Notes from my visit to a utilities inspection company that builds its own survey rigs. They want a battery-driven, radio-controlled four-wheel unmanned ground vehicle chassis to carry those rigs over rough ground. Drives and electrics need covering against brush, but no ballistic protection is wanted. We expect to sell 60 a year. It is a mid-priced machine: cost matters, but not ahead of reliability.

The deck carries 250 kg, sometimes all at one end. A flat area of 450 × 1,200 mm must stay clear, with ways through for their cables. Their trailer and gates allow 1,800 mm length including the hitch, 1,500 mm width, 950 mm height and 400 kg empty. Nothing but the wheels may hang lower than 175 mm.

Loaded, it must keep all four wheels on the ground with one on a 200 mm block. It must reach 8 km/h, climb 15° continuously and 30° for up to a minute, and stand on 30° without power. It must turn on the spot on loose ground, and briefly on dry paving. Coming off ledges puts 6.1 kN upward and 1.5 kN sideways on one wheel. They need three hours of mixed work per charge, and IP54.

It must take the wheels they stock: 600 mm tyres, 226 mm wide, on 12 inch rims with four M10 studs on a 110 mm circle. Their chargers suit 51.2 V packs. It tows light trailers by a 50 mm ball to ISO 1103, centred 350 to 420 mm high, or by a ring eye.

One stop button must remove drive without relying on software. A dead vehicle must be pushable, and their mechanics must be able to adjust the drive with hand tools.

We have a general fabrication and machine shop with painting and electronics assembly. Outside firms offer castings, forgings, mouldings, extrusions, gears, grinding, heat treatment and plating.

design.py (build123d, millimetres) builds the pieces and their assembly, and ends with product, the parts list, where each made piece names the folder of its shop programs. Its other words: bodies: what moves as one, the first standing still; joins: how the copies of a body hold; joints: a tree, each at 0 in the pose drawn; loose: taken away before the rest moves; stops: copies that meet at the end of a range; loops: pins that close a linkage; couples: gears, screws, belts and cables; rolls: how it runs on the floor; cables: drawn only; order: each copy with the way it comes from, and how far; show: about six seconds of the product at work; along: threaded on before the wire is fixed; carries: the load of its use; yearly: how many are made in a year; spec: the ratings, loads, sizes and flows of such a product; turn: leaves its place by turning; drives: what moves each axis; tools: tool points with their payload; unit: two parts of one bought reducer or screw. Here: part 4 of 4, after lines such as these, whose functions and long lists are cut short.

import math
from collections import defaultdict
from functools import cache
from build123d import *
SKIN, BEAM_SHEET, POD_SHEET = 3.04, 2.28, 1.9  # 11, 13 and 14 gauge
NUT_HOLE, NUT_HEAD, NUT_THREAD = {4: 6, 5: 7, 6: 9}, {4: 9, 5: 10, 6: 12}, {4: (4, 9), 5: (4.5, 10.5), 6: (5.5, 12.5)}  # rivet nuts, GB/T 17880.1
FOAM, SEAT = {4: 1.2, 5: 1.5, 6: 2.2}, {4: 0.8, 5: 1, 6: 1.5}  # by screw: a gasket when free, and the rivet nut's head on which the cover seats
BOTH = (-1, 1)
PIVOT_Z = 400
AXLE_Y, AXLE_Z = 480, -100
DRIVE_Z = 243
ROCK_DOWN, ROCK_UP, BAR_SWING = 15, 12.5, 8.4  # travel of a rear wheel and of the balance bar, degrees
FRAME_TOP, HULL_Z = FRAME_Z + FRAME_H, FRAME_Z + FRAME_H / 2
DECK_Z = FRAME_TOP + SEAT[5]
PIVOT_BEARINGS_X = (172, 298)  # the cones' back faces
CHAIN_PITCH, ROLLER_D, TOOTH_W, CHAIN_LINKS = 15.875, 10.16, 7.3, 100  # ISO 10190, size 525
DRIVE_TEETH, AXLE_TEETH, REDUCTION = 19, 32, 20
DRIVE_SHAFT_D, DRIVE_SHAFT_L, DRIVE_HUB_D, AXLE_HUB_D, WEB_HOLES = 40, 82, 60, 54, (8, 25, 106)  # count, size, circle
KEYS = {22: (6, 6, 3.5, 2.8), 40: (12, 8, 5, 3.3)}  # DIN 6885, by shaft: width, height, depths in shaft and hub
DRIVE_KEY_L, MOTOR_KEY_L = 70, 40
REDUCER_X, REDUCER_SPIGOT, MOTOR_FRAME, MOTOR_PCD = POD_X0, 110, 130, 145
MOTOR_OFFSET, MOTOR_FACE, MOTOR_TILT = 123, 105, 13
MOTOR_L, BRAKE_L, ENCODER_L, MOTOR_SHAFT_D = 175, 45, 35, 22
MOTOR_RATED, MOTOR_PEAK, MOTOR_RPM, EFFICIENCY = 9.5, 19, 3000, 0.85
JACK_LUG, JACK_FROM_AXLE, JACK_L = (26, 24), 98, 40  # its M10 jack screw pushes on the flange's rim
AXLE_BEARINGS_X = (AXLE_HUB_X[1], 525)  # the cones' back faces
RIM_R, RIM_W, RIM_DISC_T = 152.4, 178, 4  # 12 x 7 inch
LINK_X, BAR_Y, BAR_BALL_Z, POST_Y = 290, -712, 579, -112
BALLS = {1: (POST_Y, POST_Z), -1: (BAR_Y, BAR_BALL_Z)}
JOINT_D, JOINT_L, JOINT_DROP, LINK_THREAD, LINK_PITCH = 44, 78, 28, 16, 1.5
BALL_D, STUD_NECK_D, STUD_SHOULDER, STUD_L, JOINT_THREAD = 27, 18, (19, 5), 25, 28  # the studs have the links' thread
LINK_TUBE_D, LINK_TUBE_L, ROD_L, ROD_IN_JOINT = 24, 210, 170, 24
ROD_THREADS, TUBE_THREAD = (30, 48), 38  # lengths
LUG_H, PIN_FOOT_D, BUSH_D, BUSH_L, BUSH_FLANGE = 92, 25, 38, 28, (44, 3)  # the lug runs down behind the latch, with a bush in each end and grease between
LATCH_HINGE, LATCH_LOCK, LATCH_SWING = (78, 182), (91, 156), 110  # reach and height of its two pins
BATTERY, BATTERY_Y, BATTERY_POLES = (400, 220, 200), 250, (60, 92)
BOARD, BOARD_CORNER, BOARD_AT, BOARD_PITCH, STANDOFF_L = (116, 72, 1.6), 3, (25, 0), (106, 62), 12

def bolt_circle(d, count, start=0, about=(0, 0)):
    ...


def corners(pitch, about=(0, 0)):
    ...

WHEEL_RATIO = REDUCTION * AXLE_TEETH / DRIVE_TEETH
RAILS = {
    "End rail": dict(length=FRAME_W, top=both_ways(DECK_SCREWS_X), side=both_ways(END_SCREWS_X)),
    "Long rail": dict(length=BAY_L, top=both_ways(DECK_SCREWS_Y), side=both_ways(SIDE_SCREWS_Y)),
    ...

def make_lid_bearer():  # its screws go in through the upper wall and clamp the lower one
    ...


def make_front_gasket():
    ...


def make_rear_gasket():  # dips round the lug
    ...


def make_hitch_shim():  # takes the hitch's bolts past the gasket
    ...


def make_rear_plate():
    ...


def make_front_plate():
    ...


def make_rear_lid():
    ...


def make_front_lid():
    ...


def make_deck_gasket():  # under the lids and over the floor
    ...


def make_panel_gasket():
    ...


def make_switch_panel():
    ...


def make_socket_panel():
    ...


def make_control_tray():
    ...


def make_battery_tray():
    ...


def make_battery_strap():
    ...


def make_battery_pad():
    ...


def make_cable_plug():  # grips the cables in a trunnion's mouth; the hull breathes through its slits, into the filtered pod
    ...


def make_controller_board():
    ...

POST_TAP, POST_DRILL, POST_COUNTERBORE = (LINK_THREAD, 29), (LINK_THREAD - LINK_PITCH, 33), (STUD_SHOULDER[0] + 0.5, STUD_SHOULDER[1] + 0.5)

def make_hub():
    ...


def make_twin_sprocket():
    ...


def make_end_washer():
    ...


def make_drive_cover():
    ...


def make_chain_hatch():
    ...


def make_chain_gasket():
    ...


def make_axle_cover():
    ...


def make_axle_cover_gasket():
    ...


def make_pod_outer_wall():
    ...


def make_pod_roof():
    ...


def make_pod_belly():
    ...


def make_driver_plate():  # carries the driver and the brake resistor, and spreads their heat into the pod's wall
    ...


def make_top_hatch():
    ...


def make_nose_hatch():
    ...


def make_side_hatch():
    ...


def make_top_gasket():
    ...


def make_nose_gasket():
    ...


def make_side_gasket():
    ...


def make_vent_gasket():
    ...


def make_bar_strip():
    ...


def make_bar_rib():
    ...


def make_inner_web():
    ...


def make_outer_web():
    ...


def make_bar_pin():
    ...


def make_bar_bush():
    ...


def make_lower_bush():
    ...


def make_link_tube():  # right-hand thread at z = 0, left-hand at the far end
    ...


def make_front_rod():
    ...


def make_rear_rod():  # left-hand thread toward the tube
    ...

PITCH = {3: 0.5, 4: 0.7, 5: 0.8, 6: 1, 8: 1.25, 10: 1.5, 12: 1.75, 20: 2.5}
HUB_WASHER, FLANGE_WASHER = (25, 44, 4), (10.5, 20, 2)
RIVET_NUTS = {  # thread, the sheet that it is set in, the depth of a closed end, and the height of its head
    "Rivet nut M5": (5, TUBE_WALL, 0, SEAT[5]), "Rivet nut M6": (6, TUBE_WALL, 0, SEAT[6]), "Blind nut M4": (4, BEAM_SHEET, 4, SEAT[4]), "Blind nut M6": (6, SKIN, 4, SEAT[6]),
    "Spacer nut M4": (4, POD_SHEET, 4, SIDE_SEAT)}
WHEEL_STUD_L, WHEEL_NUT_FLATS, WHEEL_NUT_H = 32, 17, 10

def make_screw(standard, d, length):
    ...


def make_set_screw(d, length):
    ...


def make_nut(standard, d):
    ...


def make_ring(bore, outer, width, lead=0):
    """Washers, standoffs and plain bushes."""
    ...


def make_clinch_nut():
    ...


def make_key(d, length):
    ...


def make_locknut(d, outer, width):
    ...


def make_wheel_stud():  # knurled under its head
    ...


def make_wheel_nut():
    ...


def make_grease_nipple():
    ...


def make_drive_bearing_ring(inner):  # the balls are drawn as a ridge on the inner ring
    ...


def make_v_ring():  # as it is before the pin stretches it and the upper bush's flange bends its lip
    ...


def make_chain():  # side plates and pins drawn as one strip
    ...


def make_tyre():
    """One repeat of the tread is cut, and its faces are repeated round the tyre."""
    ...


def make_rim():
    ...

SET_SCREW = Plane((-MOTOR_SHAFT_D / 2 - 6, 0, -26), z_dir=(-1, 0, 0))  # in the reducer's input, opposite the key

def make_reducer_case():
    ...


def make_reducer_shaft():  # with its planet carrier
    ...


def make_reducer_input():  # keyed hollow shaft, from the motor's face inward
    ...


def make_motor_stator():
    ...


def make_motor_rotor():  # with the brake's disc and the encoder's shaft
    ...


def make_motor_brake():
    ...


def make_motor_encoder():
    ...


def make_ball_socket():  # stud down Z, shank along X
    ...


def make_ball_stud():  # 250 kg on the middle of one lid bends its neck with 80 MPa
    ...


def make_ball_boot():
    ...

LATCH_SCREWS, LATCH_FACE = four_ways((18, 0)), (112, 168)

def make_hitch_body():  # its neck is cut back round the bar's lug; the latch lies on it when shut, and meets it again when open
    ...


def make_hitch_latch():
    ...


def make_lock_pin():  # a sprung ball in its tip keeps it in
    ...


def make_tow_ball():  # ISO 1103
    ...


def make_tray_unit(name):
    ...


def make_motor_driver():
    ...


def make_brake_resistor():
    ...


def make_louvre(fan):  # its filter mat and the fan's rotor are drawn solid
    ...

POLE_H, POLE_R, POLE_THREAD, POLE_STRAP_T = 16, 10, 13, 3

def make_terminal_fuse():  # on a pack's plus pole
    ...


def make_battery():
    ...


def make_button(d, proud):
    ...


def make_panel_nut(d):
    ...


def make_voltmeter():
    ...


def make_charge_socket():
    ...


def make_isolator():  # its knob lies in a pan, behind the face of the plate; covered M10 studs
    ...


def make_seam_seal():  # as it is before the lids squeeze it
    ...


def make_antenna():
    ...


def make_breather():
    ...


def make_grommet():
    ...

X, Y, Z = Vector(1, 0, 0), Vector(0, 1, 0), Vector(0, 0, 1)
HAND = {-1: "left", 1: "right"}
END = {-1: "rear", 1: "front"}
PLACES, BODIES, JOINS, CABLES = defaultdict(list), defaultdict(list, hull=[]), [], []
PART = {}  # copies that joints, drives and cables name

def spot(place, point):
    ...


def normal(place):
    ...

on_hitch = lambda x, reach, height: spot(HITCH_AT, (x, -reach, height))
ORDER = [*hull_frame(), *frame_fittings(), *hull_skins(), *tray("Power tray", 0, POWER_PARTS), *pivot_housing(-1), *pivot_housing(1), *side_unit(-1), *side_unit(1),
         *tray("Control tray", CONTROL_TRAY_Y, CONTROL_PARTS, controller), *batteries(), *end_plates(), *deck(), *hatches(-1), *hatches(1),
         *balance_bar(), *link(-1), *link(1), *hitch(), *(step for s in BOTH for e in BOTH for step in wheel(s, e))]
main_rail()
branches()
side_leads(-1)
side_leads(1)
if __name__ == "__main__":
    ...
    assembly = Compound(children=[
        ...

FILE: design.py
        *[place * make_pod_outer_wall() for place in PLACES["Pod outer wall"]],  # Pod outer wall
        *[place * make_driver_plate() for place in PLACES["Driver plate"]],  # Driver plate
        *[place * make_pod_roof() for place in PLACES["Pod roof"]],  # Pod roof
        *[place * make_pod_belly() for place in PLACES["Pod belly"]],  # Pod belly
        *[place * make_clinch_nut() for place in PLACES["Clinch nut M4"]],  # Clinch nut M4
        *[place * make_screw("ISO7380", 6, 10) for place in PLACES["Button screw M6x10"]],  # Button screw M6x10
        *[place * make_screw("ISO4762", 8, 30) for place in PLACES["Cap screw M8x30"]],  # Cap screw M8x30
        *[place * make_reducer_shaft() for place in PLACES["Reducer shaft"]],  # Reducer shaft
        *[place * make_reducer_input() for place in PLACES["Reducer input"]],  # Reducer input
        *[place * make_motor_stator() for place in PLACES["Motor stator"]],  # Motor stator
        *[place * make_motor_rotor() for place in PLACES["Motor rotor"]],  # Motor rotor
        *[place * make_twin_sprocket() for place in PLACES["Twin sprocket"]],  # Twin sprocket
        *[place * make_drive_bearing_ring(inner=True) for place in PLACES["Drive bearing inner"]],  # Drive bearing inner
        *[place * make_drive_bearing_ring(inner=False) for place in PLACES["Drive bearing outer"]],  # Drive bearing outer
        *[place * make_set_screw(8, 10) for place in PLACES["Set screw M8x10"]],  # Set screw M8x10
        *[place * make_drive_cover() for place in PLACES["Drive cover"]],  # Drive cover
        *[place * make_reducer_case() for place in PLACES["Reducer case"]],  # Reducer case
        *[place * make_motor_brake() for place in PLACES["Motor brake"]],  # Motor brake
        *[place * make_motor_encoder() for place in PLACES["Motor encoder"]],  # Motor encoder
        *[place * make_screw("ISO4762", 8, 25) for place in PLACES["Cap screw M8x25"]],  # Cap screw M8x25
        *[place * make_key(MOTOR_SHAFT_D, MOTOR_KEY_L) for place in PLACES["Motor key"]],  # Motor key
        *[place * make_set_screw(6, 6) for place in PLACES["Set screw M6x6"]],  # Set screw M6x6
        *[place * make_key(DRIVE_SHAFT_D, DRIVE_KEY_L) for place in PLACES["Drive key"]],  # Drive key
        *[place * make_end_washer() for place in PLACES["End washer"]],  # End washer
        *[place * make_screw("ISO4017", 12, 25) for place in PLACES["Bolt M12x25"]],  # Bolt M12x25
        *[place * make_motor_driver() for place in PLACES["Motor driver"]],  # Motor driver
        *[place * make_brake_resistor() for place in PLACES["Brake resistor"]],  # Brake resistor
        *[place * make_vent_gasket() for place in PLACES["Vent gasket"]],  # Vent gasket
        *[place * make_louvre(fan=True) for place in PLACES["Filter fan"]],  # Filter fan
        *[place * make_louvre(fan=False) for place in PLACES["Exhaust filter"]],  # Exhaust filter
        *[place * make_screw("ISO7380", 4, 10) for place in PLACES["Button screw M4x10"]],  # Button screw M4x10
        *[place * make_chain() for place in PLACES["Chain"]],  # Chain
        *[place * make_axle_cover_gasket() for place in PLACES["Axle cover gasket"]],  # Axle cover gasket
        *[place * make_chain_gasket() for place in PLACES["Chain gasket"]],  # Chain gasket
        *[place * make_axle_cover() for place in PLACES["Axle cover"]],  # Axle cover
        *[place * make_chain_hatch() for place in PLACES["Chain hatch"]],  # Chain hatch
        *[place * make_screw("ISO4017", 4, 12) for place in PLACES["Bolt M4x12"]],  # Bolt M4x12
        *[place * make_screw("ISO7380", 5, 16) for place in PLACES["Button screw M5x16"]],  # Button screw M5x16
        *[place * make_locknut(70, 92, 12) for place in PLACES["Pivot locknut"]],  # Pivot locknut
        *[place * make_cable_plug() for place in PLACES["Cable plug"]],  # Cable plug
        *[place * make_control_tray() for place in PLACES["Control tray"]],  # Control tray
        *[place * make_ring(3, 4.2, STANDOFF_L) for place in PLACES["Standoff"]],  # Standoff
        *[place * make_controller_board() for place in PLACES["Controller board"]],  # Controller board

        *[place * make_screw("ISO7380", 3, 6) for place in PLACES["Button screw M3x6"]],  # Button screw M3x6
        *[place * make_tray_unit("Converter") for place in PLACES["Converter"]],  # Converter
        *[place * make_tray_unit("Receiver") for place in PLACES["Receiver"]],  # Receiver
        *[place * make_battery_tray() for place in PLACES["Battery tray"]],  # Battery tray
        *[place * make_battery() for place in PLACES["Battery"]],  # Battery
        *[place * make_terminal_fuse() for place in PLACES["Terminal fuse"]],  # Terminal fuse
        *[place * make_screw("ISO4017", 8, 12) for place in PLACES["Bolt M8x12"]],  # Bolt M8x12
        *[place * make_battery_pad() for place in PLACES["Battery pad"]],  # Battery pad
        *[place * make_battery_strap() for place in PLACES["Battery strap"]],  # Battery strap
        *[place * make_rear_plate() for place in PLACES["Rear plate"]],  # Rear plate
        *[place * make_rear_gasket() for place in PLACES["Rear gasket"]],  # Rear gasket
        *[place * make_front_gasket() for place in PLACES["Front gasket"]],  # Front gasket
        *[place * make_panel_gasket() for place in PLACES["Panel gasket"]],  # Panel gasket
        *[place * make_hitch_shim() for place in PLACES["Hitch shim"]],  # Hitch shim
        *[place * make_switch_panel() for place in PLACES["Switch panel"]],  # Switch panel
        *[place * make_button(22, 6) for place in PLACES["Stop button"]],  # Stop button
        *[place * make_panel_nut(22) for place in PLACES["Panel nut M22"]],  # Panel nut M22
        *[place * make_button(19, 3.6) for place in PLACES["Start button"]],  # Start button
        *[place * make_panel_nut(19) for place in PLACES["Panel nut M19"]],  # Panel nut M19
        *[place * make_voltmeter() for place in PLACES["Voltmeter"]],  # Voltmeter
        *[place * make_socket_panel() for place in PLACES["Socket panel"]],  # Socket panel
        *[place * make_charge_socket() for place in PLACES["Charge socket"]],  # Charge socket
        *[place * make_front_plate() for place in PLACES["Front plate"]],  # Front plate
        *[place * make_isolator() for place in PLACES["Isolator"]],  # Isolator
        *[place * make_antenna() for place in PLACES["Antenna"]],  # Antenna
        *[place * make_breather() for place in PLACES["Breather"]],  # Breather
        *[place * make_panel_nut(12) for place in PLACES["Panel nut M12"]],  # Panel nut M12
        *[place * make_lid_bearer() for place in PLACES["Lid bearer"]],  # Lid bearer
        *[place * make_front_lid() for place in PLACES["Front lid"]],  # Front lid
        *[place * make_deck_gasket() for place in PLACES["Deck gasket"]],  # Deck gasket
        *[place * make_grommet() for place in PLACES["Grommet"]],  # Grommet
        *[place * make_rear_lid() for place in PLACES["Rear lid"]],  # Rear lid
        *[place * make_seam_seal() for place in PLACES["Seam seal"]],  # Seam seal
        *[place * make_nose_gasket() for place in PLACES["Nose gasket"]],  # Nose gasket
        *[place * make_nose_hatch() for place in PLACES["Nose hatch"]],  # Nose hatch
        *[place * make_top_gasket() for place in PLACES["Top gasket"]],  # Top gasket
        *[place * make_top_hatch() for place in PLACES["Top hatch"]],  # Top hatch
        *[place * make_side_gasket() for place in PLACES["Side gasket"]],  # Side gasket
        *[place * make_side_hatch() for place in PLACES["Side hatch"]],  # Side hatch
        *[place * make_bar_strip() for place in PLACES["Bar strip"]],  # Bar strip
        *[place * make_bar_pin() for place in PLACES["Bar pin"]],  # Bar pin
        *[place * make_bar_rib() for place in PLACES["Bar rib"]],  # Bar rib
        *[place * make_inner_web() for place in PLACES["Inner web"]],  # Inner web
        *[place * make_outer_web() for place in PLACES["Outer web"]],  # Outer web
        *[place * make_bar_bush() for place in PLACES["Bar bush"]],  # Bar bush
        *[place * make_lower_bush() for place in PLACES["Lower bush"]],  # Lower bush
        *[place * make_v_ring() for place in PLACES["V-ring"]],  # V-ring
        *[place * make_grease_nipple() for place in PLACES["Grease nipple"]],  # Grease nipple
        *[place * make_link_tube() for place in PLACES["Link tube"]],  # Link tube
        *[place * make_front_rod() for place in PLACES["Front rod"]],  # Front rod
        *[place * make_rear_rod() for place in PLACES["Rear rod"]],  # Rear rod
        *[place * make_nut("ISO4035", 16) for place in PLACES["Jam nut"]],  # Jam nut
        *[place * make_nut("ISO4035", 16) for place in PLACES["Left-hand jam nut"]],  # Left-hand jam nut
        *[place * make_ball_socket() for place in PLACES["Front socket"]],  # Front socket
        *[place * make_ball_socket() for place in PLACES["Rear socket"]],  # Rear socket
        *[place * make_ball_stud() for place in PLACES["Front stud"]],  # Front stud
        *[place * make_ball_stud() for place in PLACES["Rear stud"]],  # Rear stud
        *[place * make_ball_boot() for place in PLACES["Front boot"]],  # Front boot
        *[place * make_ball_boot() for place in PLACES["Rear boot"]],  # Rear boot
        *[place * make_nut("ISO4032", 16) for place in PLACES["Nut M16"]],  # Nut M16
        *[place * make_screw("ISO4017", 12, 35) for place in PLACES["Bolt M12x35"]],  # Bolt M12x35
        *[place * make_hitch_body() for place in PLACES["Hitch body"]],  # Hitch body
        *[place * make_tow_ball() for place in PLACES["Tow ball"]],  # Tow ball
        *[place * make_nut("ISO4032", 20) for place in PLACES["Nut M20"]],  # Nut M20
        *[place * make_hitch_latch() for place in PLACES["Hitch latch"]],  # Hitch latch
        *[place * make_lock_pin() for place in PLACES["Lock pin"]],  # Lock pin
        *[place * make_tyre() for place in PLACES["Tyre"]],  # Tyre
        *[place * make_hub() for place in PLACES["Hub"]],  # Hub
        *[place * make_wheel_stud() for place in PLACES["Wheel stud"]],  # Wheel stud
        *[place * make_ring(*HUB_WASHER) for place in PLACES["Washer M24"]],  # Washer M24
        *[place * make_nut("ISO10511", 24) for place in PLACES["Locknut M24"]],  # Locknut M24
        *[place * make_rim() for place in PLACES["Rim"]],  # Rim
        *[place * make_wheel_nut() for place in PLACES["Wheel nut"]],  # Wheel nut
    ])

# ---------------------------------------------------------------- product

BLACK, SLATE, TAN = "#17181c paint", "#222a38 paint", "#e8cf9c paint"
STEEL, WELD_STEEL, ALLOY_STEEL, SHEET_ALU, EPDM = "mild steel S235", "structural steel S355", "alloy steel 42CrMo4", "aluminium 5052-H32", "rubber EPDM"
MADE = [
    (STEEL, BLACK, [*RAILS, "Bulkhead"]),
    (WELD_STEEL, BLACK, ["Pivot plate", "Stop pin", "Hitch post", "Hitch rib", "Gusset", "Bar lug", "Inner web", "Outer web", "Bearer cleat", "Lid bearer"]),
    ("wear steel 450 HB", BLACK, ["Bar strip", "Bar rib"]),
    (ALLOY_STEEL, "#a98c4a zinc", ["Bar pin"]),
    (SHEET_ALU, BLACK, ["Side plate", "Rear plate", "Front plate", "Floor plate", "Switch panel", "Socket panel"]),
    (SHEET_ALU, SLATE, ["Rear lid", "Front lid", "Axle cover", "Chain hatch"]),
    (SHEET_ALU, "aluminium", ["Power tray", "Control tray", "Battery tray", "Battery strap", "Drive cover"]),
    (SHEET_ALU, TAN, ["Pod inner wall", "Pod outer wall", "Pod roof", "Pod belly", "Driver plate", "Top hatch", "Nose hatch", "Side hatch"]),
    (WELD_STEEL, SLATE, ["Beam inner wall", "Beam outer wall", "Beam back", "Beam belly", "Diaphragm", "Motor pad", "Axle pad", "Pod pad", "Jack lug", "Striker", "Pivot sleeve",
                         "Bearing seat", "Link post"]),
    ("foam", "black rubber", [  # closed-cell EPDM
        "Deck gasket", "Flank gasket", "Rear gasket", "Front gasket", "Panel gasket", "Axle cover gasket", "Chain gasket", "Top gasket", "Nose gasket", "Side gasket", "Vent gasket", "Battery pad"]),
    (EPDM, "black rubber", ["Cable plug"]),
    ("aluminium 6061-T6", "black anodised", ["Pivot housing", "Cartridge"]),
    ("aluminium 7075-T6", "black anodised", ["Hub"]),
    (ALLOY_STEEL, "zinc steel", ["Axle"]),
    (ALLOY_STEEL, "blackened steel", ["Twin sprocket", "Axle sprocket"]),
    (STEEL, "zinc steel", ["End washer", "Hitch shim"]),
    (WELD_STEEL, "zinc steel", ["Trunnion"]),
    (WELD_STEEL, "blackened steel", ["Cone spacer"]),
    ("phosphor bronze", "bronze", ["Bar bush", "Lower bush"]),
    ("stainless steel 304", "stainless steel", ["Link tube", "Front rod", "Rear rod"]),
    ("FR4", "green plastic", ["Controller board"]),
]


def thread(d, start, end, male=False, pitch=None):
    return {"male": male, "d": d, "pitch": pitch or PITCH[d], "from": list(start), "to": list(end)}


def tapped(points, d, z0, z1):
    return [thread(d, (x, y, z0), (x, y, z1)) for x, y in points]


def along_z(d, z0, z1, male=False, pitch=None):
    return thread(d, (0, 0, z0), (0, 0, z1), male, pitch)


def unit(name, grams, finish, material="steel", **more):
    return {"bought": name, "grams": grams, "finish": finish, "material": material, **more}


MOTOR = "brushless servo motor 48 V 3 kW 3000 rpm, with Hall sensors, thermistor, 2500-line encoder and 20 N m spring-applied brake 24 V 22 W with latching hand release"
REDUCER = "right-angle planetary reducer, 130 flange, 40 shaft, 20:1, 260 N m rated and 520 peak"
DRIVE_BEARING_UNIT = "sealed ball bearing 6911-2RS, 55x80x13"
WHEEL = "tubeless wheel, 24x9-12 road tyre on a 12x7 steel rim, 4 x 110 with cone seats"
JOINT = "angle ball joint, 27 ball, 41Cr4 stud with 18 neck, M16x1.5 shank and stud, with boot"
HITCH = "combination pintle hitch with hinged latch and lock pin"
BOUGHT = {
    **{f"{kind} M{d}x{length}": {"bought": f"{standard} M{d}x{length}", "finish": finish} for kind, standard, finish, sizes in (
        ("Button screw", "ISO7380", "stainless steel", ((3, 6), (4, 10), (4, 12), (5, 16), (6, 8), (6, 10), (6, 16), (6, 20))),
        ("Bolt", "ISO4017", "stainless steel", ((4, 12), (8, 12), (12, 25))),
        ("Cap screw", "ISO4762", "stainless steel", ((8, 25), (10, 25))),
        ("Cap screw", "ISO4762", "blackened steel", ((8, 30),)),  # 12.9
        ("Set screw", "ISO4026", "blackened steel", ((6, 6), (8, 10))),
        ("Bolt", "ISO4017", "zinc steel", ((10, 45),)),  # 8.8
        ("Bolt", "ISO4017", "blackened steel", ((12, 35),))) for d, length in sizes},  # 8.8
    **{name: {"bought": size, "finish": "stainless steel"} for name, size in {"Jam nut": "ISO4035 M16x1.5", "Clinch nut M4": "CLINCH M4", "Standoff": f"STANDOFF M3x{STANDOFF_L}"}.items()},
    **{name: {"bought": size, "finish": "zinc steel"} for name, size in {
        "Nut M16": "ISO4032 M16x1.5", "Nut M20": "ISO4032 M20", "Locknut M24": "ISO10511 M24x2", "Washer M10": "ISO7089 M10", "Washer M24": "ISO7089 M24",
        "Jack screw": f"ISO4017 M10x{JACK_L}", "Jack nut": "ISO4035 M10"}.items()},
    **{f"Nut M{d}": {"bought": f"ISO4032 M{d}", "finish": "steel"} for d in (8, 10, 12)},  # welded on
    "Wheel stud": unit("knurled wheel stud M10x1.25, 10.9", 28, "zinc steel", threads=[along_z(10, 11, WHEEL_STUD_L, True, 1.25)]),
    "Wheel nut": unit("wheel nut M10x1.25, class 10, 60 degree cone", 15, "zinc steel", threads=[along_z(10, 1 - RIM_DISC_T, WHEEL_NUT_H, pitch=1.25)]),
    "Circlip": unit("circlip DIN 471, 75x2.5", 25, "blackened steel", "spring steel", flexible=True),
    "Grease nipple": unit("grease nipple DIN 71412 A, M6", 3, "zinc steel", threads=[along_z(6, 0, -4.5, True)]),
    **{name: unit(f"{'spacer' if seat > SEAT[d] else 'flat'}-head {'closed-end ' * bool(closed)}rivet nut M{d}", {4: 2, 5: 2, 6: 4}[d], "zinc steel", set=True, threads=[along_z(d, -NUT_THREAD[d][0], -NUT_THREAD[d][1] - max(closed - 1.5, 0))])
       for name, (d, _, closed, seat) in RIVET_NUTS.items()},
    "Left-hand jam nut": unit("thin nut M16x1.5, left-hand", 18, "stainless steel", "stainless steel", threads=[along_z(16, 0, 8, pitch=LINK_PITCH)]),
    **{f"Panel nut M{d}": unit(f"panel nut M{d}x1", 6, "nickel", "brass", threads=[along_z(d, 0, 4, pitch=1)]) for d in (12, 19, 22)},
    "Pivot locknut": unit("self-locking shaft nut KMK 14, M70x2", 240, "steel", threads=[along_z(70, 0, 12, pitch=2)]),
    "Axle locknut": unit("self-locking shaft nut KMK 6, M30x1.5", 55, "steel", threads=[along_z(30, 0, 9, pitch=1.5)]),
    **{name: unit(f"parallel key DIN 6885 A {KEYS[d][0]}x{KEYS[d][1]}x{length}", round(length * KEYS[d][0] * KEYS[d][1] * 0.0075), "steel")
       for name, d, length in (("Drive key", DRIVE_SHAFT_D, DRIVE_KEY_L), ("Motor key", MOTOR_SHAFT_D, MOTOR_KEY_L))},
    "Pivot bearing cup": unit("tapered roller bearing 32014, 70x110x25", 260, "steel"), "Pivot bearing cone": unit("tapered roller bearing 32014, 70x110x25", 580, "steel"),
    "Axle bearing cup": unit("tapered roller bearing 30208, 40x80x19.75", 140, "steel"), "Axle bearing cone": unit("tapered roller bearing 30208, 40x80x19.75", 290, "steel"),
    "Pivot seal": unit("double-lip shaft seal 80x110x10", 60, "black rubber", "rubber NBR"), "Axle seal": unit("double-lip shaft seal 50x80x10", 40, "black rubber", "rubber NBR"),
    "Drive bearing inner": unit(DRIVE_BEARING_UNIT, 90, "steel"), "Drive bearing outer": unit(DRIVE_BEARING_UNIT, 100, "steel"),
    "V-ring": unit("V-ring seal for a 32 shaft", 3, "black rubber", "rubber NBR"),
    "Seam seal": unit("self-adhesive square rubber cord 3x3", 7, "black rubber", EPDM),
    "Buffer": unit("polyurethane buffer bush 80x50 for a 40 pin, 95 Shore A", 225, "black rubber", "TPU"),
    "Grommet": unit("blind grommet for a 32 mm hole", 6, "black rubber", EPDM),
    "Open grommet": unit("open grommet 22 for a 32 mm hole", 4, "black rubber", EPDM),
    "Saddle": unit("cable saddle for an M6 screw, with its tie", 5, "black plastic", "PA6"),
    "Breather": unit("labyrinth drain and breather M12x1, IP66", 4, "black plastic", "PA6", threads=[along_z(12, 0, -10, True, 1)]),
    "Chain": unit(f"sealed X-ring roller chain 525, greased for life, 45 kN, {CHAIN_LINKS} links with a connecting link", 2050, "blackened steel"),  # 3.4 kN at rated torque, 6.7 at peak
    "Tyre": unit(WHEEL, 7500, "black rubber", "rubber NR"), "Rim": unit(WHEEL, 4000, BLACK),
    "Reducer case": unit(REDUCER, 7500, "aluminium", "aluminium",
                         threads=[thread(8, (MOTOR_FACE, x, MOTOR_OFFSET + y), (MOTOR_FACE - 14, x, MOTOR_OFFSET + y)) for x, y in bolt_circle(MOTOR_PCD, 4, 45)]),
    "Reducer shaft": unit(REDUCER, 3900, "steel"),
    "Reducer input": unit(REDUCER, 600, "steel", threads=[thread(6, *(spot(SET_SCREW.location, (0, 0, z)) for z in (1, -6)))]),
    "Motor stator": unit(MOTOR, 7500, BLACK, "aluminium"), "Motor rotor": unit(MOTOR, 3500, "steel"),
    "Motor brake": unit(MOTOR, 1800, "steel"), "Motor encoder": unit(MOTOR, 200, BLACK, "aluminium"),
    "Motor driver": unit("servo driver 48 V, 80 A rated and 160 A peak, with CAN, encoder input, 24 V logic supply, safe torque off, brake chopper and fan output", 1800, "aluminium", "aluminium"),
    "Brake resistor": unit("metal-clad brake resistor 1.5 ohm, 200 W, 2 kW for 10 s, with thermal switch", 480, "aluminium", "aluminium"),
    "Filter fan": unit("filter fan 24 V 20 W, 120 mm, 150 m3/h, IP54", 430, TAN, "ASA"), "Exhaust filter": unit("exhaust filter 120 mm, IP54", 90, TAN, "ASA"),
    "Battery": unit("LiFePO4 battery 51.2 V 50 Ah, 160 A peak, with protection board and thermistors", 23000, "#2a5fa8 plastic", "ABS",
                    threads=tapped(corners((2 * BATTERY_POLES[0], 0), (0, BATTERY_POLES[1])), 8, BATTERY[2] + POLE_H, BATTERY[2] + POLE_H - POLE_THREAD)),
    "Terminal fuse": unit("battery terminal fuse 125 A 70 V in its covered holder", 70, "#c0281e plastic", "PBT-GF30 V0"),
    "Fuse": unit("covered two-way fuse holder on one input stud, with fuses 200 A and 40 A, 70 V", 220, "#c0281e plastic", "PBT-GF30 V0"),
    "Branch fuses": unit("covered fuse block on a 250 A stud, with fuses 10 A and 5 A, 70 V", 120, "black plastic", "PBT-GF30 V0"),
    "Contactor": unit("sealed contactor 250 A 100 V, coil 24 V 0.2 A", 430, "black plastic", "PBT-GF30 V0"),
    "Precharge relay": unit("relay 10 A 100 V DC, normally open, coil 24 V 0.08 A", 70, "black plastic", "PBT-GF30 V0"),
    "Precharge resistor": unit("metal-clad resistor 25 ohm 50 W", 35, "brass", "aluminium"),
    "Plus busbar": unit("covered busbar 250 A with two fuses 100 A 70 V", 320, "#c0281e plastic", "PBT-GF30 V0"), "Minus busbar": unit("six-stud busbar 250 A, black", 260, "black plastic", "PBT-GF30 V0"),
    "Converter": unit("DC converter 36 to 72 V in, 24 V 10 A out, short-circuit proof", 480, "aluminium", "aluminium"),
    "Receiver": unit("radio receiver 2.4 GHz 5 V, two antennas, S.BUS, with failsafe", 25, "black plastic", "ABS"),
    "Antenna": unit("puck antenna 2.4 GHz, M12 stud", 40, "black plastic", "ASA", threads=[along_z(12, 0, -14, True, 1)]),
    "Isolator": unit("flush rotary battery isolator switch 250 A 60 V, M10 studs, with gasket, IP66", 380, "#c0281e plastic", "PA6-GF30"),
    "Stop button": unit("latching stop button 22 mm, normally closed 5 A, lit red 24 V, IP67", 35, "#e01818 plastic", "PC", threads=[along_z(22, 0, -16, True, 1)]),
    "Start button": unit("push button 19 mm, normally open 3 A, IP67", 25, "stainless steel", "stainless steel", threads=[along_z(19, 0, -16, True, 1)]),
    "Voltmeter": unit("snap-in panel voltmeter 48x29, 100 V", 20, "#2a1214 plastic", "ABS"),
    "Charge socket": unit("two-pole charge socket 60 V 30 A with sprung flap, IP67", 45, "black plastic", "PA6-GF30"),
    **{f"{end} {part}": entry for end in ("Front", "Rear") for part, entry in {
        "socket": unit(JOINT, 330, "zinc steel", threads=[thread(LINK_THREAD, (JOINT_L, 0, 0), (JOINT_L - JOINT_THREAD, 0, 0), pitch=LINK_PITCH)]),
        "stud": unit(JOINT, 170, "steel", threads=[along_z(LINK_THREAD, -JOINT_DROP - STUD_SHOULDER[1], -JOINT_DROP - STUD_L, True, LINK_PITCH)]),
        "boot": unit(JOINT, 8, "black rubber", "rubber CR")}.items()},
    "Hitch body": unit(HITCH, 4800, BLACK), "Lock pin": unit(HITCH, 35, "zinc steel"),
    "Hitch latch": unit(HITCH, 900, BLACK, threads=[thread(6, (x, -LATCH_FACE[0], LATCH_FACE[1]), (x, 11 - LATCH_FACE[0], LATCH_FACE[1])) for x, _ in LATCH_SCREWS]),
    "Tow ball": unit("tow ball 50 mm, ISO 1103, M20 shank", 900, "chrome", threads=[along_z(20, -12, -46, True)]),
}
PIECES = {name: {"folder": name.lower().replace(" ", "_"), "material": material, "finish": finish} for material, finish, names in MADE for name in names} | BOUGHT
for name, threads in {
    "Link post": [along_z(LINK_THREAD, POST_COUNTERBORE[1], POST_TAP[1], pitch=LINK_PITCH)],
    "Link tube": [along_z(16, z, z + TUBE_THREAD, pitch=LINK_PITCH) for z in (0, LINK_TUBE_L - TUBE_THREAD)],
    **dict.fromkeys(("Front rod", "Rear rod"), [along_z(16, 0, ROD_THREADS[0], True, LINK_PITCH), along_z(16, ROD_L - ROD_THREADS[1], ROD_L, True, LINK_PITCH)]),
}.items():
    PIECES[name]["threads"] = threads

CORNERS = [(s, e) for s in BOTH for e in BOTH]
wheel_name = lambda s, e: f"{HAND[s]} {END[e]} wheel"
hinge = lambda name, on, point, axis, **more: {"name": name, "type": "hinge", "on": on, "moves": name, "at": list(point), "axis": list(axis), **more}

product = {
    "name": "Four-wheel rocker UGV chassis",
    "yearly": 60,
    "pieces": PIECES,
    "bodies": dict(BODIES),
    # "glue" is the pads' own adhesive, thread locker on a screw, stud or rod, and flange sealant under a housing, cartridge or pod
    # Not listed: thread locker on the skins' and trays' screws and the tow ball's nut; sealant under the hitch shim and panel parts
    "joins": JOINS,
    "joints": [
        *(hinge(f"{HAND[s]} rocker", "hull", (s * sum(PIVOT_BEARINGS_X) / 2, 0, PIVOT_Z), X, range=[-ROCK_UP, ROCK_DOWN]) for s in BOTH),
        hinge("balance bar", "hull", (0, BAR_Y, FRAME_TOP - LUG_H / 2), Z, range=[-BAR_SWING, BAR_SWING]),
        *({"name": f"{HAND[s]} link", "type": "ball", "on": f"{HAND[s]} rocker", "moves": f"{HAND[s]} link", "at": [s * LINK_X, *BALLS[1]], "axis": [1, 0, 0],
           "range": {"tilt": [-2, 2], "lean": [-2, 2], "turn": [-19, 15]}} for s in BOTH),
        *(hinge(wheel_name(s, e), f"{HAND[s]} rocker", (s * sum(AXLE_BEARINGS_X) / 2, e * AXLE_Y, PIVOT_Z + AXLE_Z), -X) for s, e in CORNERS),
        *(hinge(f"{HAND[s]} drive", f"{HAND[s]} rocker", (s * REDUCER_X, 0, PIVOT_Z + DRIVE_Z), -X) for s in BOTH),
        *(hinge(f"{HAND[s]} rotor", f"{HAND[s]} rocker", PART["motor place", s].position, normal(PART["motor place", s])) for s in BOTH),
        hinge("lock pin", "hull", on_hitch(0, *LATCH_LOCK), X, range=[0, 80]) | {"type": "slide", "loose": True},
        hinge("hitch latch", "hull", on_hitch(0, *LATCH_HINGE), -X, range=[0, LATCH_SWING], after={"lock pin": 80}, holds_by="hand"),  # open, it stands 47 clear of the ball and 3.5 of the lug
    ],
    "loops": [{"between": [f"{HAND[s]} link", "balance bar"], "type": "ball", "at": [s * LINK_X, *BALLS[-1]], "axis": [0, 0, 1]} for s in BOTH],
    # A striker touches its buffer 3 degrees before these ends, and reaches them when a wheel lands with 6.1 kN.
    "stops": [*({"joint": f"{HAND[s]} rocker", "at": -ROCK_UP if e > 0 else ROCK_DOWN, "between": [PART["strikers", s][e > 0], PART["buffer", s, e]]} for s, e in CORNERS),
              *({"joint": "hitch latch", "at": angle, "between": list(PART["hitch"])} for angle in (0, LATCH_SWING))],
    "couples": [couple for s in BOTH for couple in (
        {"follows": f"{HAND[s]} drive", "drive": wheel_name(s, -1), "between": [PART["twin sprocket", s], PART["axle sprocket", s, -1]], "belt": PART["chain", s, -1]},
        {"follows": wheel_name(s, 1), "drive": f"{HAND[s]} drive", "between": [PART["axle sprocket", s, 1], PART["twin sprocket", s]], "belt": PART["chain", s, 1]},
        {"follows": f"{HAND[s]} rotor", "drive": f"{HAND[s]} drive", "ratio": s * REDUCTION, "between": [PART["input", s], PART["shaft", s]], "unit": True})],
    # One motor turns both wheels of a side through its twin sprocket. It is listed on the rear wheel, with the torque of the two together
    "drives": [{"joint": wheel_name(s, -1), "by": [PART["stator", s], PART["rotor", s]], "rated": round(MOTOR_RATED * WHEEL_RATIO * EFFICIENCY),
                "peak": round(MOTOR_PEAK * WHEEL_RATIO * EFFICIENCY), "speed": round(MOTOR_RPM * 6 / WHEEL_RATIO), "brake": True} for s in BOTH],
    "rolls": {"along": [0, 1, 0], "wheels": [[wheel_name(s, e), PART["tyre", s, e]] for s, e in CORNERS]},
    "tools": [{"on": "Front lid-1", "at": [0, 0, DECK_Z + SKIN], "payload_kg": 250}],
    "carries": [{"on": ["Rear lid-1", "Front lid-1"], "newtons": 2450}],
    # Supply rails
    #   51.2 V, 200 A, 320 A peak: each pack through its 125 A terminal fuse, in 25 mm2; then 200 A fuse, isolator, contactor and plus busbar, in 50 mm2 (105 C, one to a loom).
    #   51.2 V, 80 A, 160 A peak, twice: each driver, through its 100 A fuse on the plus busbar, in 25 mm2.
    #   51.2 V, 2 A: precharge, through the 5 A branch fuse, the relay and the resistor, round the contactor. With both open, nothing feeds the busbar.
    #   58.4 V, 30 A: charge socket, through the 40 A fuse, ahead of the isolator.
    #   51.2 V, 3 A: converter and voltmeter, through the 10 A branch fuse, behind the isolator.
    #   24 V, 5 A: the converter, to J1 of the controller board, which fuses it three ways: its own logic, the drivers' logic and fans, and the stop circuit.
    # Loads and inputs
    #   Stop button: J3. Its contact is the only feed of the contactor's coil (J2), the precharge relay (J9), both brakes (J10, J11) and both drivers' safe-torque-off inputs,
    #     so it takes the torque off, drops the brakes and cuts the packs off by wire, whether the motors turn or not.
    #   Each driver: its pair from the busbars, and a lead from J5 or J6 with CAN, 24 V for logic and fan, and safe torque off. It reports its link's voltage, and the contactor closes above 95%.
    #   Each motor: 3 x 16 mm2 from its driver (70 A, 140 A peak). Encoder, Hall sensors and thermistor: the driver's feedback socket. Brake: its own lead from J10 or J11.
    #   Each brake resistor: its driver's chopper, at 60 V; if the packs refuse charge on a descent, it takes the stop, and the brakes then hold. Each fan: its driver's fan output.
    #   Start button: J4. Receiver: J7, with a coaxial lead through each trunnion to the antenna on that pod.
    "cables": CABLES,
    "order": ORDER,
    "show": [
        {"move": {"roll": 600}, "seconds": 1},
        {"move": {"roll": 1100, "left rocker": 14}, "seconds": 1.1},
        {"move": {"roll": 1800, "left rocker": -11.5}, "seconds": 1.5},
        {"move": {"roll": 2300, "left rocker": 0}, "seconds": 1},
        {"move": {"roll": 900}, "seconds": 1.6},
    ],
    "spec": {
        "grams": 300000,
        "volts": 51.2, "ip": 54, "run_hours": 3,
        "loads": [{"on": "Hub-1", "newtons": 6100, "way": [0, 0, 1]}, {"on": "Hub-1", "newtons": 1500, "way": [1, 0, 0]}],  # a drop and a side blow
    },
}
